Hand-over after Tuesday's visit to a maker of kitchen and office furniture.

They band panels on two hand-fed machines, then clean up every joint by hand. They want a single-sided through-feed edge banding machine that gives a finished edge in one pass. Other buyers have asked for the same, so we plan 60 a year.

**The work**
- Panels are 8 to 50 mm thick, up to 3 m long, 1.2 m wide and 70 kg.
- Edging runs from 0.5 mm plastic tape on coils to solid wood strips 20 mm thick.
- Panels come from the saw with chipped edges. They must leave flush, bevelled or rounded, with no handwork.
- Feed is up to 18 m/min, two shifts a day.
- Glue colour changes twice a shift, with no more than 200 g thrown away each time. On 19 mm board at full speed, glue is topped up no oftener than every 45 minutes.

**The site**
- Floor for the machine, set up for its largest panel: 8.2 m by 1.9 m.
- It joins roller tables whose tops are at 873 mm.
- Their truck lifts 4 t, on forks 150 x 60 mm.
- Supply is 230 V three-phase, 60 Hz, fused at 63 A. Air is 6 bar from a G1/2 hose end.
- Two extraction drops, 160 and 200 mm, run at 20 m/s.
- The hall is dusty. Guarding must meet ISO 19085-17.

**Our side**
- Works cost should stay under 70,000 euros.
- We build woodworking machines. Tooling money for this model is 25,000 euros, and we have two erecting bays.

**Design reasoning**

**What the panel asks for**

- At 18 m/min the panel moves 300 mm/s. Every tool must finish its work on the move.
- A 0.2 mm glue film on 19 mm board takes 19 x 0.2 x 18,000 mm³ = 68 cm³/min, about 68 g. Forty-five minutes need 3.1 kg.
- A 1.2 m panel has its centre of mass 600 mm from the edge being banded. It tips unless something carries it beyond that line.
- Two bays give about 96 bay-weeks a year, or 1.6 weeks a machine. Units must arrive ready-built.

**Carrying and holding the panel**

1. **A padded chain carries the panel and a roller beam holds it down.** The chain runs in a 122 mm wide box girder with 6 mm walls. Its pads run on one flat and one half-round hardened guide; the half-round one alone steers them. The 2.2 kW motor drives through a 50:1 worm box, whose 410 N m on a 110 mm sprocket radius gives 3.7 kN of pull.

2. **The beam has 103 rollers of 90 mm, in two staggered rows at 62 mm pitch.** In a single row they couldn't stand closer than their own diameter. Each axle goes in through the beam's back and screws into its front, so one roller can be changed alone, unless a post or tool head stands behind it.

3. **One motor lifts the beam on four posts through a line shaft.** Four geared motors would need four encoders and a control to keep the beam level; the shaft does this mechanically and suits the cost aim. The Tr20x4 screws lock themselves: their lead, 4/(π x 18) = 0.07, lies below a friction of 0.1. Travel is 54 mm, for panels of 6 to 60 mm.

4. **A roller rail draws out by 500 mm.** A fixed table 1.2 m wide would make the machine 2.0 m deep, over the 1.9 m allowed. Drawn out, the rail stands 779 mm from the edge line and takes 687 N x (600 - 102)/(779 - 102) = 505 N. Without legs, that load on one arm would let the rail droop about 3.6 mm, mostly from play in the guide, so it stands on castored legs. Full of short, heavy panels the rail takes 2,171 N, or 302 N/m. Between legs 2.99 m apart that gives 302 x 2.99²/8 = 337 N m on a section of 63 cm³, only 5 MPa. The middle leg gets 1.25 x 302 x 2.99 = 1,129 N and about 400 N of own weight. A clamping lever holds only some 5,000 N x 2 x 0.1 = 1,000 N by friction (estimate), so each leg must get a firm stop that carries the load.

**Fitting every tool into 8.2 m**

5. **Upper and lower heads share a column.** Five stands carry flush trimmers, fine trimmers, profile scrapers, glue scrapers and buffers. Separate stations at the trimmers' 330 mm spacing would add 1.65 m and make the machine 9.0 m long.

6. **The deck is 15 mm steel on ribs.** It weighs about 570 kg before its openings. A cast-iron deck 40 mm thick would weigh 1,390 kg and bring the machine to 4.3 t, too much for the truck.

**From chipped edge to glued edging**

7. **Two counter-rotating cutters joint the edge.** One cutter working against the feed would splinter the trailing corner. Here it draws back by 5 mm before that corner arrives, and the second, cutting with the feed, finishes. At 12,000 rpm the panel moves 1.5 mm a turn, so even a single proud knife leaves waves only 1.5²/(8 x 50) = 0.006 mm deep. At 3,000 rpm they would be 0.09 mm, nearly half the glue film.

8. **Glue melts as it is used.** A heated pot would hold 3.1 kg of melt to empty at each colour change. Instead, a piston pushes pellets through an aluminium comb with 85 holes of 2.5 mm, which holds 25 cm³. The 63 mm cylinder's 1,870 N on a 40 mm piston gives 15 bar. A stroke delivers 55 g; a 3 m panel 50 mm thick needs 30 g.

9. **Three rollers press the edging on with up to 480 N each.** The first, 150 mm across, is driven; two of 70 mm follow. Stop screws set them 0.5 mm inside the edging's face.

**Cutting and finishing on the move**

10. **Each end saw rides an inclined slide.** One cylinder stroke both follows the panel and crosses the edging; a saw moving parallel to the feed would need a second axis to cut. At 300 mm/s of feed, the 60° slide needs 600 mm/s and the 45° slide 424 mm/s.

11. **Trimmers follow the panel, not the frame.** Shoes trace its faces beside the cutters. The fine trimmers and profile scrapers also float 3 mm across the feed, so that bevel and radius follow the edging's face.

12. **Wood is sanded and plastic scraped.** The belt runs 2 mm clear of the edging until its pad presses it on.

**How 60 machines a year are made**

- **Base:** laser-cut S235 plates and sawn tube, welded. The deck and chain bed are stress-relieved and machined after welding, because units and guides are lined up on them.
- **Covers, roof and hoods:** flat or bent sheet, mostly 2 mm. Polycarbonate panes slide into welded frames with play to grow.
- **Carriages and slides:** mostly milled from 20 mm aluminium plate, with inside corners rounded for the cutter.
- **Guide blocks and dovetail bases:** milled cast iron.
- **Trimmers' chip hoods, shaving funnel and saw guards:** printed PA12. Six moulds at perhaps 8,000 euros each would take 48,000, nearly twice the tooling money.
- **Support rail:** extruded 6063, one section over 7.18 m with the roller strips' groove in it.
- **Pendant case:** cast A356 with 5 mm walls and 1° of draft, open at the back.
- **Pressure rollers, feed shaft and sprockets:** turned C45.
- **Hopper:** spun from 1 mm stainless steel.
- **Glue nozzle:** milled 42CrMo4; its 2 mm slot is spark-eroded.

**Bought**

Chain and pads, beam rollers, motors, worm boxes, cylinders, size 20 rails, cutters, saw blades, knives, valves, gas springs, interlocks and electrics.

**Order of assembly**

1. Weld, machine and paint the base; fit feet and grommets.
2. Fit chain guides, sprockets, drive, chain and tables.
3. Set down the beam with its posts and line shaft, then the housing frame.
4. Bolt on the bench-built units from the rear: jointers, pressure unit, magazine, glue station, end saws, stands and sander. Most motors plug into sockets in the deck.
5. Fit roof, ducts and cabinet plates.
6. Add support rail, coil table, pendant, hoods and doors.
7. Connect cables, air and hoses; set stops and test.

**Check against the brief**

| Target | Verdict |
|---|---|
| Panels 8 to 50 mm thick | Met: 6 to 60 |
| 3 m long | Met with their roller tables at both ends; one glue stroke covers it |
| 1.2 m wide, 70 kg | Not yet shown for one panel at a time: 505 N is within the rail's rating of 800 N, but over the middle leg that makes 505 + 400 = 905 N with own weight, too close to the lever's estimated 1,000 N to count on; the full 800 N there would make 1,200 N, and the leg would slip until it has its stop. **Missed** for panels in a row: two 3 m panels put 1,010 N on it, over its rating. In 50 mm chipboard of 700 kg/m³, a 70 kg panel is only 1.67 m long, and a full rail of these takes 505 N x 7.18/1.67 = 2,171 N. Legs and wheels must be made to carry their share of that and of the own weight, about 1,530 N in the middle, and be load-tested with the rail |
| Tape from 0.5 mm | To be tested: stops and tracers set down to 0.4, but tape so thin may buckle as it is fed |
| Wood strips to 20 mm | **Missed:** the channel passes 25, but the rollers bend only about 12 onto the panel (estimate, to be tested). The same bend at 20 takes (20/12)³ = 4.6 times the force, so magazine and rollers must be changed to press 20 on. A magazine flatter than its 10° also moves jointers and glue station, and may take the machine past 8.2 m |
| Finished edge, no handwork | To be tested |
| 18 m/min | Met by the drives: the chain reaches 1,730/50 x 18 x 0.0381 = 23.7, and the edging feed and driven roller keep pace; glue melting and end saws at that speed to be tested |
| Two shifts | To be tested; guides are hardened and oiled automatically |
| 200 g at a colour change | To be tested: slug end, comb and passages hold about 70 cm³, and flushing adds to that |
| 45 minutes between fillings | Met: the hopper's 6.6 litres hold about 4 kg of pellets at 0.6 kg/l (estimate), and 4 kg / 68 g = 59 minutes |
| 8.2 x 1.9 m | Met in work: 7.38 x 1.67 m, rail out, over levers, foot plates and the swung pendant; opening the rear hoods takes about 0.7 m more behind, which makes 2.4 m with the rail out, so the buyer must be asked whether that room is free. The length is to be checked again with the magazine for 20 mm strips |
| 873 mm height | Met at the chain pads and rail rollers |
| 4 t, forks 150 x 60 | Mass and pockets met: about 3,500 kg dry, 188 x 68 inside; to be tested against the truck's rating at this load's distance from the mast |
| 63 A supply | To be tested: 19.7 kW of motor and heater ratings on 25 kVA, before motor losses. All at full load, with 4.2 kW of it in heaters, the motors' efficiency times power factor would have to reach about (19.7 - 4.2)/(25 - 4.2) = 0.75, and motors this small stay below that. The currents of all that runs together must be worked out before release, and the control must keep them under 63 A |
| 6 bar, G1/2 | Port met; cylinder forces are worked at the full 6 bar, so losses on the way are to be tested |
| Extraction drops | Sizes met; air flow **missed** in the 160 mm drop (see the trade-offs), to be tested in the 200 mm one |
| Dusty hall | To be tested; the electrical bays are walled off and sealed, but for the guide of the rail's middle arm, with filtered cooling air. A plate welded over that guide's rear end must close it |
| ISO 19085-17 | To be tested; hoods lock, and stops cut the motors' power and the cylinders' air |
| 70,000 euros | Not costed; the single lift motor, bought units and air cylinders serve it |
| 25,000 euros tooling | Not costed; printing avoids six moulds |
| 60 a year in two bays | To be tested; bench-built units serve it |

**Trade-offs I accept**

- The 160 mm outlet feeds only two hose spigots of 67 mm bore. At 20 m/s in the outlet they would run at 56 m/s. The flow will fall instead, and chips may settle in that drop unless it draws extra air. The stub above them must get an adjustable air inlet. The hoses' 71 cm² leave 125 of the stub's 196 cm² to fill, and sharp edges pass about 0.6 of an opening, so it needs some 210 cm². Its setting is found by measuring the drop's speed and the pull left at the jointers.
- Past 25° of tilt, the fine trimmers' hoods clear the beam and track only with the stand drawn back. This limits the flattest bevels.
- On panels 60 mm thick, one glue stroke lasts 4.6 m.

To the buyer: the model that follows doesn't yet show the legs' stops and stronger wheels, the magazine and rollers for 20 mm strips, the air inlet or the closed arm guide. No machine is released before legs, inlet and guide are changed and the rail has passed its load test, nor for strips over 12 mm before magazine and rollers are changed.

design.py (build123d, millimetres) builds the pieces and their assembly, and ends with product, the parts list, where each made piece names the folder of its shop programs. Part 1 of 12:

FILE: design.py
"""Single-sided through-feed edge bander.

The machine's own axes: x runs with the feed from the infeed end of the base, y = 0 is the edge line of the panel,
z = 0 the floor. Frame pieces are drawn about that origin, the pieces of a unit about the unit's station on the edge
line, and repeated pieces about their own seat. The layout stands the machine at ON_FLOOR: feed along +y, operator at +x.
"""
import functools
import math
from contextlib import contextmanager
from typing import NamedTuple

from build123d import *


# ---------------------------------------------------------------- Sizes: base
WORK_Z = 873  # top of the chain pads
PANEL, PANEL_MIN, PANEL_MAX = 19, 6, 60  # thickness as set, and its range
EDGING, EDGING_MAX = 2, 25  # thickness as set, and of the thickest strip
BASE_L, BASE_Z, WALL = 6780, 90, 6
FRONT_Y, TRACK_Y, REAR_Y = -163, -41, 700  # outer faces of the chain girder; rear edge of the deck
BED_Z, BED_T, BED_X = 820, 12, (535, 6495)
DECK_X, DECK_Z, DECK_T = 260, 590, 15
FLOOR_T, RIB_T, BAYS = 5, 10, 4
BAY = (BASE_L - DECK_X) / BAYS
RIB_X = [DECK_X, *(DECK_X + k * BAY - RIB_T / 2 for k in range(1, BAYS)), BASE_L - RIB_T]
FOOT_X = [440 + 1350 * k for k in range(5)]
FOOT_TUBE, FOOT_WALL, FOOT_Y, FOOT_INSET, FOOT_PLATE = 80, 6, (-228, 790), 30, 90
FOOT_BLOCK = (60, 50, 20)
WASTE_X, WASTE_Z = (1385, 1540), (435, 515)
CHUTE_X, CHUTE_Z, CHUTE_Y = (2350, 3080), (370, 480), 130
CHUTE_THROAT = 475  # the track wall leaves a slot of 20 over the chute's floor: offcuts pass, a hand doesn't
HATCH_X, HATCH_Z = (2680, 2880), (170, 325)
COVER_X, COVER_Z, COVER_T = (150, 2185, 4320, 6450), (515, 790), 2
PILASTER_X = (3145, 3245)
SHELF_Z, SHELF_Y, BOTTLE_D = 185, 345, 124
BOTTLE_AT = [(66, 105), (66, 262)]
TABLE_X, TABLE_T, GUARD_SLOT = (-150, 325), 5, 14
FENCE_X, FENCE_W, FENCE_Z, FENCE_T, FENCE_POST_X = (-536, 670), 90, 876, 16, (60, 470)
COIL_AT, COIL_Z, COIL_D, COIL_T, COIL_CORE = (300, 520), 860, 440, 6, 145
COIL_PIN, COIL_BUSH, COIL_BUSH_Z = 20, 26, (COIL_Z - COIL_T - 3, COIL_Z + 18)
FORK_X, FORK_W = (2800, 4000), 200  # pockets for a fork truck, each side of the centre of mass
PRESS_FIT, RING_FIT, SLIP_FIT = 0.03, 0.02, 0.01  # interference of a pressed pin, and of a bearing ring or key; what an h6 shaft lies under its size

# ---------------------------------------------------------------- Sizes: transport
CHAIN_Y, CHAIN_PITCH, CHAIN_ROLLER, TEETH, RUN_LINKS = -102, 38.1, 18, 18, 163
PAD_W, PAD_L, PAD_T, PAD_H, PAD_GROOVES = 100, 74, 18, 35, 4  # PAD_H: from the chain's pins to the pad's face
PAD_SHOULDER = (7, 4)  # bare polyamide beside the rubber face: its width, and how far it lies back
SPROCKET_R = CHAIN_PITCH / 2 / math.sin(math.pi / TEETH)
PIN_Z = WORK_Z - PAD_H  # of the working run
IDLER_Z, DRIVE_Z = (PIN_Z - SPROCKET_R - drop for drop in (4, 12))  # the pads' corners swing 3 higher on a sprocket, and stay under the panel
DRIVE_X = 6620
IDLER_X = DRIVE_X - RUN_LINKS * CHAIN_PITCH
GUIDE_W, GUIDE_OFF, GUIDE_ROUND, GUIDE_RELIEF, GUIDE_RAMPS = 20, 38, 5, 1, ((30, 8), (340, 9))
RETURN_RAIL, RETURN_X = (10, 15), (BED_X[0], BED_X[1] - 60)
RETURN_Z = IDLER_Z - SPROCKET_R - PAD_H + PAD_SHOULDER[1] - RETURN_RAIL[1]  # top of the plate under the return rails
OUTFEED_X, OUTFEED_Z, OUTFEED_T = DRIVE_X - 45, WORK_Z - 2, 3  # the pads pass 4 under the outfeed table's edge
REAR_GUARD_X, GUARD_TOP = ((TABLE_X[1] + 1, BED_X[0] + 6), (6390, OUTFEED_X - 1)), WORK_Z - 3  # between tables and housing the track wall rises behind the chain, as the guard does before it
AXLE_D, HUB_W, JACK_OFF, JACK_L, TAKE_UP = 31, 60, 43, 60, 42  # the idler's take-up: enough to take out a pair of links
OILER_AT, OIL_WAY, OIL_Z, OIL_IN = (700, 215), (575, 775), 835, 40
FEED_SHAFT, FEED_CHAMFER, FEED_GEAR_Y, FEED_RATIO = 35, 1.5, 170, 50
FEED_GEAR_FACE, FEED_GEAR_SPIGOT = 67, 110  # worm box 090
DRIVE_COVER_Y, DRIVE_COVER_Z = (EDGING_MAX + 5, 400), 1215

# ---------------------------------------------------------------- Sizes: pressure beam and lift
BEAM_X, BEAM_Y, BEAM_Z, BEAM_T = (195, 6800), (-162, -48), (903, 1244), 5
BEAM_MID = sum(BEAM_Y) / 2
ROLLER_D, ROLLER_W, ROLLER_ROW, TYRE_SQUEEZE = 90, 30, 27, 1  # the squeeze clamps the panel
ROLLER_X = [368 + 62 * k for k in range(103)]
ROLLER_SLEEVE, ROLLER_AXLE, ROLLER_STUD = 17, 12, 10
ROLLER_Z = WORK_Z + PANEL + ROLLER_D / 2 - TYRE_SQUEEZE
LIFT_X = [581, 2170, 4010, 5520]
LIFT_RANGE = (PANEL_MIN - PANEL, PANEL_MAX - PANEL)
BLOCK_L, BLOCK_Z, BLOCK_ROWS, BLOCK_STEP = 116, (995, 1185), (1010, 1167), 46
ROD_Y, ROD_D, SCREW_Y, SCREW_LEAD, LIFT_RATIO = -130, 30, -80, 4, 5
POST_W, POST_Y, HEAD_Z, POST_FOOT_T = 80, (45, 165), (1382, 1417), 20
LINE_Y, LINE_Z, LINE_D = SCREW_Y + 30, HEAD_Z[1] + 29, 12  # worm axis of the 030 boxes
LIFT_SPIGOT = (55, 2.5)  # worm box 030
THRUST, THRUST_WEB = (20, 35, 10), (HEAD_Z[0] + 5, HEAD_Z[0] + 15)  # a bearing 51104 on each side of this web in the post's head carries the screw
THRUST_Z, LOCK_NUT = (THRUST_WEB[0] - THRUST[2], THRUST_WEB[1] + THRUST[2]), (32, 6)  # from the screw's collar to its lock nut, KM4
NOSE_T, SENSOR_SEAT, SENSOR_L, SENSOR_GAP = 25, 19, 60, 2  # M12 sensors: from the face to the lock nut, length
SENSOR_LEAD = 3  # a limit sensor switches with the beam's top edge so far under its axis; its thread sets this
LIMIT_Z = [BEAM_Z[1] + end + SENSOR_LEAD for end in LIFT_RANGE]
SHIELD_X, SHIELD_Y, SHIELD_Z, SHIELD_T = (544, 1030), (BEAM_Y[1] + 9, -2), WORK_Z + PANEL + 3, 4  # the cutter guard on the beam
PANEL_SENSOR = (610, -21, SHIELD_Z)  # where chain and rollers have gripped the panel, and nothing lies under it
PANEL_WAY = (4, WORK_Z + PANEL_MAX + 5)  # (y, z): the rear and top of what the infeed wall and the jointers' hood leave open

# ---------------------------------------------------------------- Sizes: support rail
RAIL_X, RAIL_Y, RAIL_Z, RAIL_OUT = -440, (-311, -255), (730, 862), 500
STRIP_Y, STRIP_PITCH, STRIP_ROLLERS, STRIPS, STRIP_ROLLER_D = -279, 26, 138, 2, 22
STRIP_L = STRIP_PITCH * STRIP_ROLLERS
RAIL_L, RAIL_MID, CAP_L = STRIPS * STRIP_L, sum(RAIL_Y) / 2, 44
LEG_X = [105 + 2990 * k for k in range(3)]
LEG_Y, LEG_W, LEG_Z, LEVER_Z, CASTOR_D = -280, 50, 122, 635, 50
ARM_W, ARM_Z, ARM_GUIDE_END = 40, (125, 175), 100
ARM_ROLLER = (-178, 190.2)

# ---------------------------------------------------------------- Sizes: housing, hoods, doors
HOUSING_X, ROOF_Z, ROOF_T, ROOF_BEND = (535, 6400), 1590, 2, 6
ROOF_LINE = [(-180, 1232), (-180, 1530), (-72, ROOF_Z), (430, ROOF_Z)]
BULK_T, BULK_FLANGE = 6, 60
BULK_X = [2213, 4722]  # middles of the inner bulkheads
SEAM_X = [x - 28 for x in BULK_X]
GIRDER_Y, GIRDER = 370, 60
HOOD_T, HOOD_BEND, CHEEK_T, KNEE_Z = 2, 12, 3, 850
HOOD_LINE = [(436, ROOF_Z), (480, ROOF_Z), (540, 1570), (REAR_Y + HOOD_T, KNEE_Z), (REAR_Y + HOOD_T, 578)]
CHEEK_EDGE = [(436, 1578), (580, KNEE_Z), (580, DECK_Z + 4)]
HOOD_X = [HOUSING_X[0], BULK_X[0] + BULK_T / 2, BULK_X[1] + BULK_T / 2]
SHORT_HOOD, LONG_HOOD = BULK_X[0] - BULK_T / 2 - HOUSING_X[0], BULK_X[1] - BULK_X[0] - BULK_T
HINGE_Y, HINGE_Z, HINGE_INSET, HOOD_SWING = 432, 1596, 41, 95  # the hinges stand over the cheeks, on which the gas springs push
HOOD_LIP = 25  # the upper edge is folded down, and spreads the hinges' load
WINDOW_L, WINDOW_H, WINDOW_PITCH, WINDOW_DOWN = 700, 500, 800, 440
PANE_T, PANE_LAP, PANE_PLAY, PANE_END_PLAY = 6, 30, 2, 1  # the play lets a pane grow in its frame
GAS_L, GAS_STROKE, GAS_INSET = 704, 300, 22
BOSS_D, BOSS_L = 20, GAS_INSET - 5.1
GAS_FOOT, GAS_TOP = (535, 970), {SHORT_HOOD: (475, 1465), LONG_HOOD: (485, 1415)}  # each hood stays shut or open by itself, and takes 80 N at most
SEAL_W, SEAL_T, SEAL_SHUT = 10, 5, 4  # of doors and hoods: width, and thickness when free and when shut
DOOR_Y, DOOR_Z, DOOR_T, DOOR_GAP, DOOR_LIP = REAR_Y + SEAL_SHUT, (123, 574), 2, 1, 14
DOOR_HINGE, DOOR_L, DOOR_SWING = (DOOR_Y + 8, DOOR_Z[0] - 8), BAY - 2 * DOOR_GAP, 90
LOCK_Z, LOCK_GRIP, KEEPER = 535, 26, 20
STUB_1, STUB_1_D, STUB_1_Z = (965, 60), 160, (1470, 1900)
STUB_2, STUB_2_D, STUB_2_Z = (2680, 130), 200, 1660
DUCT_X, DUCT_Y, DUCT_Z, DUCT_T, HOSE_D, SPIGOT_L = (BULK_X[0] + BULK_T / 2 + 1, BULK_X[1] - BULK_T / 2 - 1), (25, 235), 1450, 2, 70, 50
DUCT_PORTS = [(3060, 180), (3200, 130), (3560, 90), (3640, 170), (4250, 130)]
HOSE_WAY = (sum(DUCT_Y) / 2, 1510)  # the sander's dust goes through the second bulkhead into the duct's end
VENT, VENT_X, VENT_Z = 224, (350, 1300), 330  # outlet and filter fan in the inverters' door
BOX_X, BOX_Y, BOX_H = (4700, 5200), (30, 290), 360

# ---------------------------------------------------------------- Sizes: pendant
PIVOT, KNUCKLE_D, KNUCKLE_Z = (-340, 55), 104, (1272, 1410)
PENDANT_ARM, PENDANT_WALL, PENDANT_TURN, PENDANT_SWING = 80, 6, 22, 90
CASE_W, CHIN_W, CASE_Y, CASE_Z, CHIN_Z, CASE_T = 430, 376, (-110, 25), (1456, 1850), 1498, 5  # top
CASE_DRAFT, CASE_STOCK, CASE_PAD, CHEEK_BACK, DATA_PORT = 1, 3, 12, 14, (CASE_Y[0] + 56, 1555)
JOURNAL_D, JOURNAL_L, BUSH_D, BUSH_FLANGE, SWING_Z, GROOVE_CUTTER = 60, 70, 66, 2, 1380, 32
SCREEN_Z, BEZEL, SCREEN = 1674, (356, 278), (274, 206)
BUTTON_Z, STOP_X, BUTTON_X = 1496, -148, [80 + 24 * k for k in range(4)]
DEVICE_HOLE, RING_NUT = 16.2, (20, 5)  # 16 mm devices go in from outside, and a ring nut holds each from behind
STOP_HOLE, STOP_STROKE, OUTFEED_STOP = 22, 5, (HOUSING_X[1], -100, 1460)  # the second stop button
AIR_X, AIR_Z = 68, 1248
AIR_INLET = (AIR_X - 110, PIVOT[1] - 5, AIR_Z)
DUMP_AT, DUMP_PORT_Z = (660, 390), DECK_Z + 75  # the solenoid dump valve on the deck

MILL_X, GLUE_X, PRESS_X, SAW_X, SANDER_X = 850, 1450, 1820, 2650, 5100
FLUSH_X, FINE_X, SCRAPER_X, GLUE_SCRAPER_X, BUFFER_X = 3400, 3730, 4350, 5700, 6060
STAND_X = [FLUSH_X, FINE_X, SCRAPER_X, GLUE_SCRAPER_X, BUFFER_X]
RAIL_H, SHORT_RAIL, SAW_RAIL, STAND_RAIL = 30, 130, 340, 420  # size 20 profile rails: height over the block, lengths
PLATE_T = 20  # carriages and slides
WAY_Z, WAY_X, WAY_W, WAY_H, SLIDE_Z, CROSS_TRAVEL = 612, 125, 70, 15, 645, 30
SLIDE_X, SLIDE_Y, GIB_STRIP, GIB_ROOM, WAY_PLAY = (35, 195), 225, (15, 14), 8, 0.06
SPINDLE_Z, LUG_Y, COLUMN_Y, COLUMN_TOP = 630, 335, 385, 1130
CARRIAGE_X, STAND_RAIL_Y, STAND_RAIL_Z, BLOCK_H = 50, 310, 900, 108  # BLOCK_H: from the panel's face to the rail block
WEB_X, WEB_T = CARRIAGE_X + PLATE_T + RAIL_H, 12
NOSE_Y, LIFTER_Y, LIFTER_H, HEEL_H, WITHDRAW = 60, 250, 111, 140, 30
HANGER_PIN, HANGER_X, HANGER_T = (75, 60), (86, 101), 28
UPPER_Z = WORK_Z + PANEL - 0.5  # the upper heads hang so low, and the panel lifts them by their shoes
SKID_X, SKID_Y, SKID_RAMP, SHOE_H, SHOE_LEG = (-10, 19), (-43, -32), (16, 2), 18, 9  # a tracing shoe bears abreast of the tool, from before it to behind it
SIDE_SHOE_Z, SIDE_SHOE_Y, SIDE_SHOE_GAP, NOTCH_Y, NOTCH_Z = (1, 5), (28, 52), (-7, 17), (22, 58), 6  # over the panel's underside; its seat in the carriage
FLOATING_X, FLOAT = (FINE_X, SCRAPER_X), 3  # these stands follow the edging's face; a tracer gives way by FLOAT
PRE_TRAVEL, SET_IN = 1, 2  # at rest their tracers stand so far inside the edging's face; and they can be set so much further in, for tape of 0.4
SHAFT_D, SHAFT_X, SHAFT_Z, BALL_BUSH, FLOAT_FLOOR, STOP_ROD_X = 16, (100, 175), 619, (28, 37), 599, -85
SPRING_D, SPRING_WIRE, SPRING_COILS, SPRING_L, SPRING_FREE = 16, 1.8, 8, 37, 55  # 85 N on the side tracer
TRIM_Y, TRIM_BLOCK_H, TRIM_BLOCK_GRIP, TRIM_H, TRIM_PLATE_T = (270, 300), 36, 20, 106, 10  # the upper flush motor's axial setting: its block, and the spindle above the panel
FINE_PIVOT, FINE_AXIS, FINE_TILT = (1, 0), 33, 45  # (y, height over the panel's face) of the cutting point; height of the spindle
BUFFER_PIVOT, BUFFER_AXIS, BUFFER_TILT, BUFFER_WEAR = (0, 78), 78, 15, 15  # the cloth is pressed in by 2; each wheel is fed in by so much as it wears
MILL_D, MILL_NOSE, MILL_PLUNGE, MILL_RAIL_Z, MILL_WEB_T, MILL_BACK = 100, 846, 5, 740, 20, 244
TAPE_ANGLE, TAPE_Z, FEED_U, KNIFE_U, MAGAZINE_BACK, MAGAZINE_AXIS = 10, 870, -285, -195, 199, 909
MAGAZINE_U, MAGAZINE_LEG_U, KNIFE_GUIDE_Z, PINCH_GROOVE = -700, (-640, -380), (TAPE_Z + 85, TAPE_Z + 97), 6
EDGING_SLOTS = ((415, 455), (218, 258))  # in the infeed wall: for tape from the coil, and for strips, in line with the magazine's channel
PINCH_GAP, KNIFE_GROOVE, KNIFE_RAKE, KNIFE_WEDGE, KNIFE_LAND = EDGING_MAX + 3, 5, 12, 25, 0.3
NIP_Z, NIP_H = TAPE_Z + 0.5, 68  # feed and pinch roller grip the edging from just over the table
TAPE_GUIDE_U, TAPE_GUIDE_SPAN = (-634, -395, -125), (-61, 65)  # the guides' slots, and their ends from there
TAPE_OVER, HOLD_DOWN_U, HOLD_DOWN_D, TAPE_RAIL_T = WORK_Z - TAPE_Z, TAPE_GUIDE_U[1:], 16, 10  # the edging stands over both faces of the panel
HOLD_DOWN_Z = WORK_Z + PANEL + TAPE_OVER + 0.3 + HOLD_DOWN_D / 2
PRESS_ROLLERS, PRESS_Z, PRESS_BACK = [(0, 150), (140, 70), (250, 70)], 790, 246
PRESS_SET = EDGING - 0.5  # stop screws hold the rollers 0.5 inside the edging's face
PRESS_STROKE = EDGING_MAX + 3 - PRESS_SET
MELT_Z, NOZZLE_Y, BARREL_Y, GLUE_STROKE, GLUE_POST_Y, HOPPER_Y, PORT_L = 1015, 26, (120, 393), 125, 330, 230, 50  # a stroke presses 55 g in: 4.6 m of the highest edge
GLUE_FLOAT, SADDLE_T, GLUE_SPRING_Y = 4, 10, 253  # the head rides on a rail, and a spring of 85 N holds its nozzle on the panel
COMB_L, COMB_HOLE, COMB_PITCH, COMB_FIELD, COMB_FIT = 60, 2.5, 3.6, 33.5, 0.07
MELTER_Y, MELTER_W, MELTER_H, SLUG_D, INSULATOR_T, NEEDLE_LIFT = (1, 112), 90, 100, 40, 6, 9
HEATER_D, HEATER_Y, HEATER_Z = 12.5, (60, 94), 39
NOZZLE_HEATER_D, NOZZLE_HEATER_L, NOZZLE_Z = 6.5, 70, TAPE_Z - 4
SPRAY_X, SPRAY_Y, SPRAY_AIM, SPRAY_VALVE_Z = (648, 5950), 135, -8, 730  # release agent before the cutters, cleaner before the buffers
SAW_D, SAW_PARK, SAW_TILT = 160, (230, 66), 10  # SAW_PARK: (x, y) of a parked blade, to either side of the unit's middle
SAW_SIDES, SAW_AXIS_Z, SAW_SLOPES, SAW_STROKES = (-1, 1), (790, 776), (60, 45), (250, 200)  # of the leading saw, which waits raised above the highest edging, and of the trailing one
SAW_STROKE = max(SAW_STROKES)  # of their cylinders
SAW_PLATE, SAW_KERF, SAW_FLANGE_T, SAW_REACH = 2, 2.6, 10, 30  # SAW_REACH: from the motor's nose to the middle of the blade
SAW_PIVOT = (SAW_PARK[0] + SAW_KERF / 2, 0)  # the corner of the panel, where the sides of the teeth run
SAW_FACE, SAW_STAND_T, SAW_STAND_X, SAW_CYLINDER_Y, SAW_BLOCKS = 235, 12, (-355, 560), 172, ((-35, 690), (345, 720))  # SAW_BLOCKS: (x, z) of the parked rail blocks
SAW_LUGS, SAW_STRIKES = ((47, -66), (-50, 0)), ((75, -48), (30, -40))  # from each block, up its rail and over it: the cylinder's lug, and where the slide meets the upper shock absorber
SAW_FLOOR, SAW_TUBE_WAY = DECK_Z + 12, (85, 628)  # top of the unit's base; (x, z) of the window for the trailing saw's tubes
SAW_SPARE, COUPLER_L = 5, 41  # the shock absorbers end the stroke so far short of the cylinder's caps; from the rod's lock nut to the ear
SAW_ROD_NUT = 34 + SAW_SPARE  # from the cylinder's shoulder, parked
DAMPER_OFF, DAMPER_REACH, SAW_EAR = 29, 24, SAW_ROD_NUT + COUPLER_L  # from the cylinder's axis to the shock absorber's; from its lug's middle to its tip; from the cylinder's shoulder to the ear
SAW_SET_X, SAW_SET_Y, SAW_TRAVEL, SANDER_SET_X, DECK_SPINDLE_Z = 263, 46, 10, 10, 623  # cross settings of the units that slide on the deck
VALVE_WALL_X, VALVE_WALL_Y, VALVE_WALL_TOP = (215, 480), 380, 797
SOLENOID_W, SOLENOID_Z, VALVE_STACK_X, LONE_VALVE_X = 28, 628, 339, 443  # on that wall: three valves side by side, and one apart
PULLEY_D, PULLEY_X, PULLEY_Y, SANDER_Z, BELT_Z, SANDER_STROKE = 150, (-200, 170), 80, 840, (866, 946), 10
SANDER_WALL_Y, SANDING_PAD_Y = (242, 262), (6, 40)  # the belt runs 2 clear of the edging until the pad presses it on
SANDER_CARRIAGE_X, SANDER_CARRIAGE_Y = (-85, 25), 202
TENSION_PIVOT, TENSION_TAIL, TENSION_SWING = (PULLEY_X[0], 140), (PULLEY_X[0] - 5, PULLEY_X[0] + 5), 4  # the idler's arm; so many degrees free the belt
TENSION_D, TENSION_WIRE, TENSION_COILS, TENSION_FREE = 13, 2, 10, 52  # 185 N on the idler
BELT_HOOD_X, BELT_HOOD_Y, BELT_HOOD_TOP, BELT_HOOD_PORT = (-290, 260), (30, 163), 985, (190, 95)
PLATE_Y, CABINET_Z, DIN_Z, DUCTS_Z, SLOT_PITCH, DUCT_SLOTS = 430, (190, 574), (300, 468), (217, 384, 553), 20, 59
CABINET_WALL_Y, DIN_L, POWER_RAIL_L = (PLATE_Y - 14, PLATE_Y - 10), 1200, 720
SOCKET_OFF, SOCKET_Y, SOCKET_D, SOCKET_TOP = 150, 510, 32, DECK_Z + 75
TRUNK, SUPPLY_ENTRY, AGENT_WAY = (590, 505), (430, 240), (180, 545)  # (y, z) of the lines' ways through the ribs
TRUNK_D, DECK_WAY_D, WALL_WAY_D, CASE_WAY_D, AGENT_WAY_D = 120, 40, 50, 30, 25
TUBE_DUCT, DUCT_L, MAIN_SWITCH_AT = (1380, 455), 1220, (460, 640)  # (x, y) on the deck
WALL_WAY, ARM_EXIT = (230, 1312), 470  # through the infeed wall; x where the pendant's cable leaves its arm
SOCKET_X = [MILL_X, GLUE_X + SOCKET_OFF, SAW_X, *(x + SOCKET_OFF for x in (FLUSH_X, FINE_X, BUFFER_X)), SANDER_X - 100]

UP, DOWN, FRONT, REAR, LEFT, RIGHT = (0, 0, 1), (0, 0, -1), (0, -1, 0), (0, 1, 0), (-1, 0, 0), (1, 0, 0)
CUT = Mode.SUBTRACT
ON_FACE = (Align.CENTER, Align.CENTER, Align.MIN)

STEEL, SHEET, C45, TOUGH = "mild steel S235", "steel DC01", "steel C45", "alloy steel 42CrMo4"
ALU, IRON = "aluminium 6061-T6", "cast iron"
LEAD, AIR, HOSE, HOSE_RIB, EARTH = "#8a846c plastic", "black rubber", "#7a6c4c plastic", "#9a9480 plastic", "#8aa02a plastic"
GREY, DARK, UNIT_GREY, ORANGE = "#c9ccc6 paint", "#4a4d4a paint", "#9ea3a1 paint", "#e8542a paint"


# ---------------------------------------------------------------- Features
def seat(at, z=UP, x=None):
    """A place whose z axis points along z."""
    return Plane(origin=at, z_dir=z, x_dir=x).location


def polar(radius, angle, about=(0, 0)):
    return about[0] + radius * math.cos(math.radians(angle)), about[1] + radius * math.sin(math.radians(angle))


def block(xs, ys, zs, mode=Mode.ADD):
    with Locations((min(xs), min(ys), min(zs))):
        Box(abs(xs[1] - xs[0]), abs(ys[1] - ys[0]), abs(zs[1] - zs[0]), align=Align.MIN, mode=mode)


def about(middle, width):
    return middle - width / 2, middle + width / 2


def boss(points, way, d, length, mode=Mode.ADD):
    """Round bosses that start at the points and run along way."""
    with Locations(*[seat(p, way) for p in points]):
        Cylinder(d / 2, length, align=ON_FACE, mode=mode)


def bore(points, way, d, depth):
    boss(points, way, d, depth, CUT)


def profile(points):
    """A flat face from corners (u, v) or (u, v, radius); a negative radius is a chamfer of that size."""
    corners, edges, ends = [Vector(p[0], p[1]) for p in points], [], []
    for k, (p, corner) in enumerate(zip(points, corners)):
        if len(p) < 3 or not p[2]:
            ends.append((corner, corner))
            continue
        back, on = (corners[k - 1] - corner).normalized(), (corners[(k + 1) % len(corners)] - corner).normalized()
        if p[2] < 0:
            ends.append((corner - back * p[2], corner - on * p[2]))
            edges.append(Edge.make_line(*ends[-1]))
            continue
        half = math.acos(back.dot(on)) / 2
        ends.append((corner + back * (p[2] / math.tan(half)), corner + on * (p[2] / math.tan(half))))
        edges.append(Edge.make_three_point_arc(ends[-1][0], corner + (back + on).normalized() * (p[2] / math.sin(half) - p[2]), ends[-1][1]))
    edges += [Edge.make_line(a[1], b[0]) for a, b in zip(ends, ends[1:] + ends[:1]) if (a[1] - b[0]).length > 1e-6]
    return Face(Wire(edges))


def rounded(us, vs, radius=0):
    return [(us[0], vs[0], radius), (us[1], vs[0], radius), (us[1], vs[1], radius), (us[0], vs[1], radius)]


def slab(axis, span, outline, mode=Mode.ADD):
    """Extrudes an outline between two planes: (y, z) along X, (x, z) along Y, (x, y) along Z."""
    plane, way = {"X": (Plane.YZ.offset(min(span)), RIGHT), "Y": (Plane.XZ.offset(-min(span)), REAR), "Z": (Plane.XY.offset(min(span)), UP)}[axis]
    extrude(plane * (profile(outline) if isinstance(outline, list) else outline), amount=abs(span[1] - span[0]), dir=way, mode=mode)


def folded(line, t, radius=None):
    """Section of bent sheet: line is one face, and the metal lies to its right. The inside radius is t, unless given."""
    r = radius or t
    points = [Vector(*p) for p in line]
    ways = [(b - a).normalized() for a, b in zip(points, points[1:])]
    face, back = [], []
    for p, a, b in zip(points, ways[:1] + ways, ways + ways[-1:]):
        q = p + Vector(a.Y + b.Y, -a.X - b.X) * (t / (1 + a.dot(b)))
        turn = a.cross(b).Z
        near, far = (0, 0) if abs(turn) < 1e-9 else (r + t, r) if turn < 0 else (r, r + t)
        face.append((p.X, p.Y, near))
        back.append((q.X, q.Y, far))
    return face + back[::-1]


def tube(axis, span, us, vs, wall):
    """Rectangular hollow section."""
    slab(axis, span, rounded(us, vs, 1.5 * wall))
    slab(axis, span, rounded((us[0] + wall, us[1] - wall), (vs[0] + wall, vs[1] - wall), wall / 2), CUT)


def turned(outline, mode=Mode.ADD):
    """Revolves (radius, z) corners about z."""
    revolve(Plane.XZ * profile(outline), Axis.Z, mode=mode)


def hexagon(across, centre=(0, 0)):
    return [polar(across / math.sqrt(3), a, centre) for a in range(0, 360, 60)]


def arc_slot(centre, radius, start, end, width):
    """A slot along an arc, with round ends."""
    way = math.copysign(90, end - start)
    outer, inner = ([polar(radius + s * width / 2, a, centre) for a in (start, (start + end) / 2, end)] for s in (1, -1))
    tips = [polar(width / 2, a + s * way, polar(radius, a, centre)) for a, s in ((end, 1), (start, -1))]
    arcs = [outer, (outer[2], tips[0], inner[2]), inner[::-1], (inner[0], tips[1], outer[0])]
    return Face(Wire([Edge.make_three_point_arc(*points) for points in arcs]))


def swing_slots(pivot, places, angle):
    """Arcs in which a motor's M8 screws swing about the pivot."""
    arms = [(math.dist(place, pivot), math.degrees(math.atan2(place[1] - pivot[1], place[0] - pivot[0]))) for place in places]
    return [arc_slot(pivot, radius, start, start + angle, 8.1) for radius, start in arms]


KEYS = {12: (4, 2.5, 1.8), 14: (5, 3, 2.3), 15: (5, 3, 2.3), 20: (6, 3.5, 2.8), 22: (6, 3.5, 2.8), 24: (8, 4, 3.3), 28: (8, 4, 3.3), 30: (8, 4, 3.3), 35: (10, 5, 3.3)}  # DIN 6885: width, depth in the shaft, in the hub


def hub_keyway(d, corner=0):
    (left, right), floor = about(0, KEYS[d][0]), d / 2 + KEYS[d][2]
    return [(left, 0), (right, 0), (right, floor, corner), (left, floor, corner)]


def keyed_bore(d, zs, corner=0):
    bore([(0, 0, zs[0])], UP, d, zs[1] - zs[0])
    slab("Z", zs, hub_keyway(d, corner), CUT)


def keyed_end(d, zs):
    """A bought shaft's end with its key in place."""
    boss([(0, 0, zs[0])], UP, d, zs[1] - zs[0])
    slab("Z", (zs[0] + 1, zs[1] - 1), Pos(0, -0.3) * profile(hub_keyway(d, -0.3)))


# ---------------------------------------------------------------- Screws and their holes
CLEARANCE = {4: 4.5, 5: 5.5, 6: 6.6, 8: 9, 10: 11, 12: 13.5}
PITCH = {4: 0.7, 5: 0.8, 6: 1, 8: 1.25, 10: 1.5, 12: 1.75, 16: 2}
CAP_HEAD = {4: 7, 5: 8.5, 6: 10, 8: 13, 10: 16, 12: 18}
BUTTON_HEAD = {5: (9.5, 2.75), 6: (10.5, 3.3), 8: (14, 4.4)}


class Screws(NamedTuple):
    """A pattern of like screws; each seat is where a head bears, z pointing out of the work."""
    head: str
    d: int
    length: int
    seats: list

    def at(self, *places):
        return self._replace(seats=[place * s for place in places for s in self.seats])

    def only(self, *numbers):
        return self._replace(seats=[self.seats[k] for k in numbers])


def caps(d, length, points, way=UP):
    return Screws("Cap", d, length, [seat(p, way) for p in points])


def buttons(d, length, points, way=UP):
    return Screws("Button", d, length, [seat(p, way) for p in points])


def holes(screws, d, depth):
    with Locations(*screws.seats):
        Cylinder(d / 2, depth, align=(Align.CENTER, Align.CENTER, Align.MAX), mode=CUT)


def cleared(*patterns):
    for screws in patterns:
        holes(screws, CLEARANCE[screws.d], screws.length)


def settable(screws):
    """Holes one size up, in which the piece is lined up before it is tightened."""
    holes(screws, CLEARANCE[screws.d + 1], screws.length)


def tapped(*patterns):
    for screws in patterns:
        holes(screws, screws.d, screws.length + 3 * PITCH[screws.d])


def counterbored(screws, depth):
    cleared(screws)
    with Locations(*screws.seats):
        Cylinder(CAP_HEAD[screws.d] / 2 + 0.5, depth, align=ON_FACE, mode=CUT)


def slotted(screws, travel):
    """Slots on which a unit is set across the feed, before these screws clamp it to the deck."""
    width = screws.d + 0.1
    for x, y, z in (s.position for s in screws.seats):
        slab("Z", (DECK_Z, z), rounded(about(x, width), about(y - travel / 2, travel + width), width / 2), CUT)


def thread(male, d, start, end, pitch=None):
    return {"male": male, "d": d, "pitch": pitch or PITCH[d], "from": list(start), "to": list(end)}


def threads_for(screws, grip, wall=math.inf):
    """The tapped holes of a bought unit that these screws enter, after passing through grip."""
    return [thread(False, screws.d, (s * Pos(0, 0, -grip)).position, (s * Pos(0, 0, -min(screws.length + 2, grip + wall))).position) for s in screws.seats]


@functools.cache
def make_cap_screw(d, length):
    with BuildPart() as screw:
        turned([(0, -length), (d / 2, -length), (d / 2, 0), (CAP_HEAD[d] / 2, 0), (CAP_HEAD[d] / 2, d), (0, d)])
        slab("Z", (0.45 * d, d), [polar(0.46 * d, a) for a in range(0, 360, 60)], CUT)
    return screw.part


@functools.cache
def make_button_screw(d, length):
    across, high = BUTTON_HEAD[d]
    with BuildPart() as screw:
        turned([(0, -length), (d / 2, -length), (d / 2, 0), (across / 2, 0), (0.45 * across, 0.45 * high), (0.42 * d, high), (0, high)])
        slab("Z", (0.4 * high, high), [polar(0.36 * d, a) for a in range(0, 360, 60)], CUT)
    return screw.part


# ---------------------------------------------------------------- The parts list
PIECES = {}


def title(maker):
    return maker.__name__.removeprefix("make_").replace("_", " ").capitalize()


def made(material, finish=None, **more):
    """Enters a made piece in the parts list."""
    def enter(maker):
        PIECES[title(maker)] = {"folder": maker.__name__.removeprefix("make_"), "material": material, "finish": finish or "steel", **more}
        return functools.cache(maker)
    return enter


def bought(name, material=None, finish=None, grams=None, **more):
    """Enters a bought piece in the parts list."""
    def enter(maker):
        PIECES[title(maker)] = {"bought": name, **({"material": material, "finish": finish, "grams": grams} if material else {}), **more}
        return functools.cache(maker)
    return enter


def self_locking(kind, screws, grams):
    name = f"self-locking {kind} M{screws.d} x {screws.length}, with polyamide patch to DIN 267-28"
    return bought(name, "steel", "blackened steel", grams, threads=[thread(True, screws.d, (0, 0, 0), (0, 0, -screws.length))])


# ---------------------------------------------------------------- Stations and screw patterns
def along(xs):
    return [Pos(x, 0, 0) for x in xs]


def spread(first, last, count):
    return [first + (last - first) * k / (count - 1) for k in range(count)]


PRESS_R = PRESS_ROLLERS[0][1] / 2
MAGAZINE_AT = Pos(*polar(PRESS_R, -90 - TAPE_ANGLE, (PRESS_X, PRESS_R))) * Rot(0, 0, -TAPE_ANGLE)  # where the tape meets the first roller
PENDANT_AT = Pos(*PIVOT) * Rot(0, 0, PENDANT_TURN)

COVER_SCREWS = [buttons(6, 12, [(x, FRONT_Y - COVER_T, z) for x in spread(a + 30, b - 30, 4) for z in (COVER_Z[0] + 15, COVER_Z[1] - 20) if z < 600 or x in (a + 30, b - 30)], FRONT) for a, b in zip(COVER_X, COVER_X[1:])]
HATCH_SCREWS = buttons(5, 12, [(x, FRONT_Y - COVER_T, sum(HATCH_Z) / 2) for x in (HATCH_X[0] + 12, HATCH_X[1] - 12)], FRONT)
BLANK_SCREWS = buttons(6, 12, [(x, FRONT_Y, z) for x, z in ((541, 346), (976, 265), (857, 118), (1003, 118))], FRONT)  # fixing points for accessories
GUARD_SCREWS = buttons(6, 12, [(x, FRONT_Y - TABLE_T, 803) for x in spread(TABLE_X[1] + 40, OUTFEED_X - 40, 7)], FRONT)
TABLE_SCREWS = [buttons(6, 12, [(x, y, 803) for x in (30, 300)], way) for y, way in ((FRONT_Y - TABLE_T, FRONT), (TRACK_Y + TABLE_T, REAR))]
OUTFEED_SCREWS = [buttons(6, 12, [(x, y, 803) for x in (OUTFEED_X + 30, BASE_L - 35)], way) for y, way in ((FRONT_Y - OUTFEED_T, FRONT), (TRACK_Y + OUTFEED_T, REAR))]
FENCE_SCREWS = caps(10, 25, [(x, 55, FENCE_Z + 5) for x in FENCE_POST_X])
GUIDE_SCREWS = caps(8, 25, [(x, 0, BED_Z + 14) for x in spread(BED_X[0] + 80, BED_X[1] - 80, 9)])
GUIDE_AT = [Pos(0, CHAIN_Y + s * GUIDE_OFF, 0) for s in (-1, 1)]
IDLER_SCREWS = [caps(12, 35, [(IDLER_X, y, IDLER_Z)], way) for y, way in ((FRONT_Y, FRONT), (TRACK_Y, REAR))]
JACK_SCREW = caps(12, JACK_L, [(AXLE_D / 2 + JACK_L, 0, 0)], RIGHT)  # from the axle's middle
LONG_SET_SCREW = (6, 35)
SET_SCREW, HUB_SCREW = caps(5, 5, []), caps(*LONG_SET_SCREW, [])  # the second locks the drive sprocket on its shaft
HUB_SCREW_AT = seat((0, -(FEED_SHAFT - SLIP_FIT) / 2 - HUB_SCREW.length, 20), FRONT)
JACK_AT = [Pos(IDLER_X, CHAIN_Y + s * JACK_OFF, IDLER_Z) for s in (-1, 1)]
UCF_SCREWS = caps(12, 35, [(x, y, 16) for x in about(0, 92) for y in about(0, 92)])  # UCF207
UCF_AT = [seat((DRIVE_X, y, DRIVE_Z), way, RIGHT) for y, way in ((FRONT_Y, FRONT), (TRACK_Y, REAR))]
UCF_RING_Z, UCF_SET_AT = (1.5, 44.4), seat(((FEED_SHAFT - SLIP_FIT) / 2 + SET_SCREW.length, 0, 39.5), RIGHT)
FEED_GEAR_AT = seat((DRIVE_X, FEED_GEAR_Y, DRIVE_Z), REAR, LEFT)  # output along z, worm upright on the +x side
FEED_GEAR_HOLES = caps(10, 25, [(*polar(65, a), FEED_GEAR_FACE + 10) for a in range(0, 360, 45)])  # worm box 090 drive
FEED_GEAR_SCREWS = FEED_GEAR_HOLES.only(1, 3, 5, 7)
FEED_MOTOR_AT = seat((90, 129.5, 0), FRONT, RIGHT)  # in the gearbox's frame
FEED_MOTOR_SCREWS = caps(12, 35, [(*polar(107.5, a), -13) for a in range(45, 360, 90)], DOWN)  # IEC 100 B5
FEED_BRACKET_SCREWS = caps(12, 35, [(DRIVE_X + x, FEED_GEAR_Y + 125, DECK_Z + 10) for x in (-55, 55)])

WORM_SET_AT, KNOB_SET_AT = seat((10, 0, 45), RIGHT), seat((11.5, 0, 7), RIGHT)  # set screws, in their hubs' frames
DRIVE_COVER_SCREWS = buttons(6, 12, [(x, DRIVE_COVER_Y[1] + 16, DECK_Z + 2) for x in (HOUSING_X[1] + 50, BASE_L - 50)])

BLOCK_SCREWS = [buttons(8, 16, [(x, BEAM_Y[0], z) for x in (-BLOCK_STEP, 0, BLOCK_STEP) for z in BLOCK_ROWS], FRONT),
                buttons(8, 16, [(x, BEAM_Y[1], z) for x, z in zip((-BLOCK_STEP, BLOCK_STEP), BLOCK_ROWS)], REAR)]
LIFT_NUT_SCREWS = caps(8, 25, [(x, SCREW_Y, BLOCK_Z[1] + 10) for x in (-26, 26)])
LIFT_ROD_SCREW = caps(12, 35, [(0, ROD_Y, HEAD_Z[0] + 15)])
LIFT_GEAR_SCREWS = caps(6, 25, [(*polar(32.5, a, (0, SCREW_Y)), HEAD_Z[1] - 15) for a in (0, 180)], DOWN)  # worm box 030 drive; the spigot centres the box, and these take only its torque
LIFT_MOTOR_AT = seat((75, LINE_Y, LINE_Z), LEFT, FRONT)
LIFT_MOTOR_SCREWS = caps(5, 16, [(*polar(37.5, a), 8) for a in range(45, 360, 90)])  # IEC 63 B14
POST_SCREWS = caps(12, 35, [(x, y, DECK_Z + POST_FOOT_T) for x in (-22, 22) for y in (POST_Y[0] - 20, POST_Y[1] + 20)])
BEAM_END_SCREWS = buttons(6, 12, [(BEAM_X[0] + 14, BEAM_Y[0], z) for z in (999, 1183)], FRONT)
BEAM_BOX_SCREWS = caps(5, 70, [(BEAM_X[0] - 60, y, z) for y, z in ((-140, 1228), (-65, 1120))], LEFT)
DISPLAY_SCREW = caps(5, 35, [(BEAM_X[0] + 100, BEAM_MID + 10, BEAM_Z[1] + 28)])
LIMIT_AT = [seat((5, BEAM_Y[1] + SENSOR_GAP, z), REAR, RIGHT) for z in LIMIT_Z]  # on the last post
SHUTTER_SCREWS = caps(5, 16, [(0, BEAM_Y[1] + 11, z) for z in (968, 990)], REAR)
SHOE_SCREWS = caps(6, 25, [(BEAM_X[0] - 12, BEAM_MID + y, 922) for y in (-30, 30)], LEFT)
SHIELD_SCREWS = buttons(6, 12, [((ROLLER_X[k] + ROLLER_X[k + 1]) / 2, BEAM_Y[1] + SHIELD_T, SHIELD_Z + 22) for k in (5, 9)], REAR)
HANGER_SCREWS = caps(5, 35, [(sum(HANGER_X) / 2, BEAM_Y[1] + HANGER_T, z) for z in (1075, 1110)], REAR)

CAP_SCREWS = caps(6, 60, [(-CAP_L, 0, z) for z in (736, 785)], LEFT)
CAP_AT = [Pos(RAIL_X, RAIL_MID, 0), Pos(RAIL_X + RAIL_L, RAIL_MID, 0) * Rot(0, 0, 180)]
LEG_SCREWS = caps(8, 25, [(x, LEG_Y, RAIL_Z[0] - 8) for x in (-42, 42)], DOWN)
ARM_STOPS = caps(8, 25, [(-ARM_W / 2, y, sum(ARM_Z) / 2) for y in (FRONT_Y - CAP_HEAD[8] / 2, ARM_GUIDE_END + RAIL_OUT + CAP_HEAD[8] / 2)], LEFT)

BULK_SCREWS = caps(10, 25, [(30, y, DECK_Z + BULK_T) for y in (290, 500)])
BULK_AT = [Pos(HOUSING_X[0], 0, 0), *(Pos(x - BULK_T / 2, 0, 0) for x in BULK_X), Pos(HOUSING_X[1] - 60, 0, 0)]  # of their screws
END_WALL_SCREWS = buttons(8, 16, [(HOUSING_X[0], y, 1394) for y in (67, -110)], LEFT)
WALL_BLANK_SCREW = buttons(6, 12, [(HOUSING_X[0], 67, 1534)], LEFT)
ROOT_T = 20  # plate at the pendant arm's root, screwed through the wall to the first post
ROOT_SCREWS = caps(8, 35, [(HOUSING_X[0] - ROOT_T, y, z) for y, z in ((70, 1240), (135, 1240), (135, 1335))], LEFT)
SEAM_SCREWS = buttons(6, 12, [(0, ROOF_LINE[0][0], z) for z in (1246, 1321, 1512)], FRONT)
ROOF_END_SCREW = buttons(6, 12, [(0, ROOF_LINE[0][0], 1379)], FRONT)
ROOF_BLANK_SCREWS = buttons(5, 12, [(x, ROOF_LINE[0][0], 1485) for x in (735, 945)], FRONT)  # fixing points for accessories
COVER_HOLES_X = (365, 500, 590, 1035, 1150)  # fixing points along the infeed cover's lower edge
ROOF_X = [(HOUSING_X[0], SEAM_X[0] - 1), (SEAM_X[0] + 1, SEAM_X[1] - 1), (SEAM_X[1] + 1, HOUSING_X[1])]
ROOF_END_AT = along((HOUSING_X[0] + 39, HOUSING_X[1] - 39))
ROOF_SCREWS = [[ROOF_END_SCREW.at(ROOF_END_AT[0]), SEAM_SCREWS.at(Pos(SEAM_X[0] - 14, 0, 0))], [SEAM_SCREWS.at(*along((SEAM_X[0] + 14, SEAM_X[1] - 14)))], [SEAM_SCREWS.at(Pos(SEAM_X[1] + 14, 0, 0)), ROOF_END_SCREW.at(ROOF_END_AT[1])]]
HOODS = list(zip(HOOD_X, (SHORT_HOOD, LONG_HOOD, SHORT_HOOD)))
SWITCH_WAYS = [(x + length / 2 + 95, 640) for x, length in HOODS]  # of cables through the deck, under the interlocks
FEED_WAY, LIFT_WAY, PENDANT_WAY = (DRIVE_X - 90, 360), (LIFT_X[-1] + 65, sum(POST_Y) / 2), (HOUSING_X[0] + 110, 300)
VALVE_WAYS = [(BULK_X[0] - 40, SOCKET_Y), (FLUSH_X - 115, SOCKET_Y), (BULK_X[1] + 90, SOCKET_Y)]  # one in each bay
STAND_WAYS = [(x + 75, SOCKET_Y) for x in (FINE_X, SCRAPER_X, GLUE_SCRAPER_X)]
DECK_WAYS = [FEED_WAY, LIFT_WAY, PENDANT_WAY, *VALVE_WAYS, *STAND_WAYS]
BOX_WAY = (BOX_X[0] + 160, 230)
BOX_INVERTER_AT = seat((BOX_X[0] + 290, BOX_Y[1] - 11.5, ROOF_Z + BOX_H / 2), FRONT, RIGHT)
MAIN_SWITCH_SCREWS = caps(6, 25, [(x, 0, DECK_Z - DECK_T) for x in (-38, 38)], DOWN)
HINGE_SCREWS = buttons(6, 12, [(x, HINGE_Y - 27, ROOF_Z + 3) for x in (-25, 25)])
HANDLE_SCREWS = buttons(8, 16, [(x, REAR_Y, 720) for x in (-90, 90)], FRONT)
LOCK_SWITCH_SCREWS = caps(5, 35, [(x, 640, DECK_Z + 25) for x in (40, 150)])
BOX_SCREWS = buttons(6, 12, [(x, y, ROOF_Z - ROOF_T) for x in (BOX_X[0] + 85, BOX_X[1] - 50) for y in (BOX_Y[0] + 60, BOX_Y[1] - 40)], DOWN)
CORE_SCREWS = buttons(6, 12, [(*polar(45, a), COIL_Z + 6) for a in (30, 150, 270)])
NECK_SCREWS = caps(6, 25, [(x, y, CASE_Z[0] - 14) for x in (-43, 43) for y in (-14, 14)], DOWN)
BACK_SCREWS = buttons(5, 12, [(x, CASE_Y[1] + 2, z) for width, z in ((CHIN_W, CASE_Z[0] + 13), (CASE_W, CASE_Z[1] - 13)) for x in about(0, width - 26)], REAR)
SWING_SCREW = caps(8, 25, [(0, KNUCKLE_D / 2, SWING_Z)], REAR)
AIR_SCREWS = buttons(6, 12, [(AIR_X + x, PIVOT[1] + 24, KNUCKLE_Z[0] - 4) for x in (-30, 30)], DOWN)


def hinges_of(length):
    return along((HINGE_INSET, length - HINGE_INSET))


def rail_screws(length):
    """In a size 20 rail that lies along x: every second hole of its 60 pitch, or two neighbouring ones in a short rail."""
    count = int((length - 10) // 120) + 1
    return caps(5, 16, [(120 * (k - (count - 1) / 2) * (0.5 if count == 2 else 1), 0, 9) for k in range(count)])


CARRIER_SCREWS = caps(5, 25, [(x, y, RAIL_H + PLATE_T) for x in (-18, 18) for y in (-16, 16)])  # square block 20
THIN_CARRIER_SCREWS = caps(5, 16, [(x, y, RAIL_H + 10) for x in (-18, 18) for y in (-16, 16)])


class Valves(NamedTuple):
    """A row of 5/2 valves on a manifold: origin on its mounting face, outlets toward +z."""
    count: int
    regulated: bool = False  # each valve has a pressure regulator under it

    @property
    def places(self):
        return spread(*about(0, 22 * (self.count - 1)), self.count)

    @property
    def width(self):
        return 22 * self.count + 30

    @property
    def screws(self):
        return caps(5, 35, [(x, 0, 28) for x in about(0, self.width - 14)])

    def outlets(self, k):
        return [(self.places[k], y, 84) for y in (-19, 0)]

    def inlet(self, side):
        return seat((side * (self.width / 2 + 10), -16, 14), (side, 0, 0))

    @property
    def gland(self):  # of the coils' common cable
        return seat((0, 42, 14), REAR)


TWIN_VALVE, BULK_VALVES, TERMINAL_VALVES = Valves(2, True), Valves(6, True), Valves(9)

# A single valve: origin on its mounting face, y up, plug and outlets toward +z
SOLENOID_INLET, SOLENOID_GLAND, SOLENOID_OUTLETS = seat((0, 30, 16), REAR), seat((0, -2, 80), FRONT), [Pos(x, -14, 71) for x in (-6, 6)]
SOLENOID_SCREWS = caps(4, 10, [(x, 54, 4) for x in (-8.5, 8.5)])


class Cylinders(NamedTuple):
    """ISO 21287 compact cylinder: origin on its rear face, rod along z."""
    bore: int
    stroke: int

    @property
    def length(self):
        return {32: 44, 63: 49}[self.bore] + self.stroke

    @property
    def shoulder(self):  # the face of the rod's lock nut, drawn in; it is set by 1 either way
        return self.length + {32: 13, 63: 15}[self.bore]

    @property
    def tip(self):
        return self.length + {32: 26, 63: 30}[self.bore]

    @property
    def side(self):
        return {32: 47, 63: 75.5}[self.bore]

    @property
    def ports(self):  # G1/8, on the -y side: behind the piston, and before it
        return [(0, -self.side / 2, z) for z in (7.5, self.length - 7.5)]

    def reed_at(self, out):
        """In the sensor slot on the +x side, beside the piston when the rod stands out by so much."""
        return Pos(self.side / 2 - 1.5, 0, 20 + out)

    @property
    def corners(self):
        half = {32: 32.5, 63: 56.5}[self.bore] / 2
        return [(half, half), (-half, -half)]

    def rear_screws(self, plate):
        return caps({32: 6, 63: 8}[self.bore], plate + 10, [(*c, -plate) for c in self.corners], DOWN)

    def front_screws(self, plate):
        return caps({32: 6, 63: 8}[self.bore], plate + 10, [(*c, self.length + plate) for c in self.corners])

    def through_screws(self, from_front=False):
        return caps({32: 5, 63: 6}[self.bore], 5 * math.ceil(self.length / 5) + 15, [(*c, self.length * from_front) for c in self.corners], UP if from_front else DOWN)


JUMP_CYLINDER, STROKE_CYLINDER, SET_CYLINDER = Cylinders(32, 5), Cylinders(32, 10), Cylinders(32, WITHDRAW)
KNIFE_CYLINDER, GLUE_CYLINDER = Cylinders(63, 50), Cylinders(63, GLUE_STROKE)

# High-frequency motors: origin on the nose face, shaft along z, foot on the +x side
FOOT_HOLES = [(22, -72), (-22, -72), (22, -190), (-22, -190)]
TILT_HOLES = [*FOOT_HOLES[:2], (0, -137)]

BIG_MOTOR, MID_MOTOR, SAW_MOTOR, SMALL_MOTOR = (100, 80, 340), (90, 70, 190), (70, 70, 190), (70, 70, 160)  # width, height, length


def motor_screws(motor, plate=PLATE_T):
    return caps(8, plate + 15, [(motor[0] / 2 + plate, *hole) for hole in (FOOT_HOLES if motor == BIG_MOTOR else TILT_HOLES)], RIGHT)


def terminal_box(motor):
    """Its ends along the motor's axis."""
    return (15 if motor == BIG_MOTOR else 35) - motor[2], 95 - motor[2]


def motor_gland(motor, side=0):
    """On the terminal box, toward the tail or to one side."""
    x, zs = -motor[0] / 2 - 17, terminal_box(motor)
    return seat((x, side * (motor[1] / 2 - 5), sum(zs) / 2), (0, side, 0), RIGHT) if side else seat((x, 0, zs[0]), DOWN, RIGHT)


MOTOR_GLAND_L = 28
TRIM_BLOCK_SCREW = caps(8, 35, [(-10, BIG_MOTOR[1] / 2 + TRIM_BLOCK_GRIP, NOSE_Y - sum(TRIM_Y) / 2)], REAR)
NOSE_SCREWS = caps(5, 16, [(x, y, 6) for x, y in ((24, 18), (-24, -18), (24, -18), (-24, 18))])
GEAR_MOTOR_SCREWS = [(33, 33), (-33, -33), (33, -33), (-33, 33)]

STAND_SCREWS = caps(10, 35, [(x, y, WAY_Z) for x, y in ((5, 225), (212, 225), (212, 375))])
WAY_COVER_T = 3
WAY_COVER_SCREWS = buttons(5, 12, [(x, COLUMN_Y + WAY_COVER_T, SLIDE_Z - 10) for x in (65, 100)], REAR)
GIB_SCREWS = caps(*LONG_SET_SCREW, [(SLIDE_X[1], y, WAY_Z + WAY_H / 2) for y in (SLIDE_Y + 40, COLUMN_Y - 40)], RIGHT)
SPINDLE_BLOCK_SCREWS = caps(6, 60, [(x, LUG_Y + CROSS_TRAVEL + 10, SPINDLE_Z + 30) for x in (-19, 19)])
STAND_RAIL_AT = seat((WEB_X, STAND_RAIL_Y, STAND_RAIL_Z), LEFT, UP)
LIFTER_AT = seat((CARRIAGE_X + PLATE_T / 2, LIFTER_Y, SLIDE_Z), UP, FRONT)  # its ports face the infeed, clear of the carriage
LIFTER_SCREWS = SET_CYLINDER.rear_screws(15).at(LIFTER_AT)
HOLDER_SCREWS = caps(8, 35, [(CARRIAGE_X + PLATE_T, NOSE_Y - z, y) for y, z in FOOT_HOLES[:2]], RIGHT)
CARRIAGE_BACK, POINTER_H, POINTER_LEG, RAIL_BLOCK_L, UPPER_RANGE = 340, 16, 27, 77.5, (LIFT_RANGE[0], LIFT_RANGE[1] + FLOAT)
SCALE_W, SCALE_L, SCALE_X, SCALE_Z = 20, 60, (128, 67), (WORK_Z + PANEL_MIN + POINTER_H, WORK_Z - POINTER_H)
RAIL_STOP = caps(8, 25, [(WEB_X + WEB_T, STAND_RAIL_Y - 17, UPPER_Z + BLOCK_H + UPPER_RANGE[1] + (RAIL_BLOCK_L + 8) / 2)], RIGHT)  # its tip stops the upper rail block
NIPPLE_AT = Pos(WAY_X + 15, (SLIDE_Y + COLUMN_Y) / 2, SLIDE_Z)
TRIM_PLATE_SCREW = caps(8, 25, [(0, CARRIAGE_BACK + TRIM_PLATE_T, BLOCK_H)], REAR)  # in the carriage's frame
TRACER_SCREW = caps(6, 25, [(PLATE_T / 2 + SHOE_LEG, 8, SHOE_H / 2)], RIGHT)  # in the carriage's frame
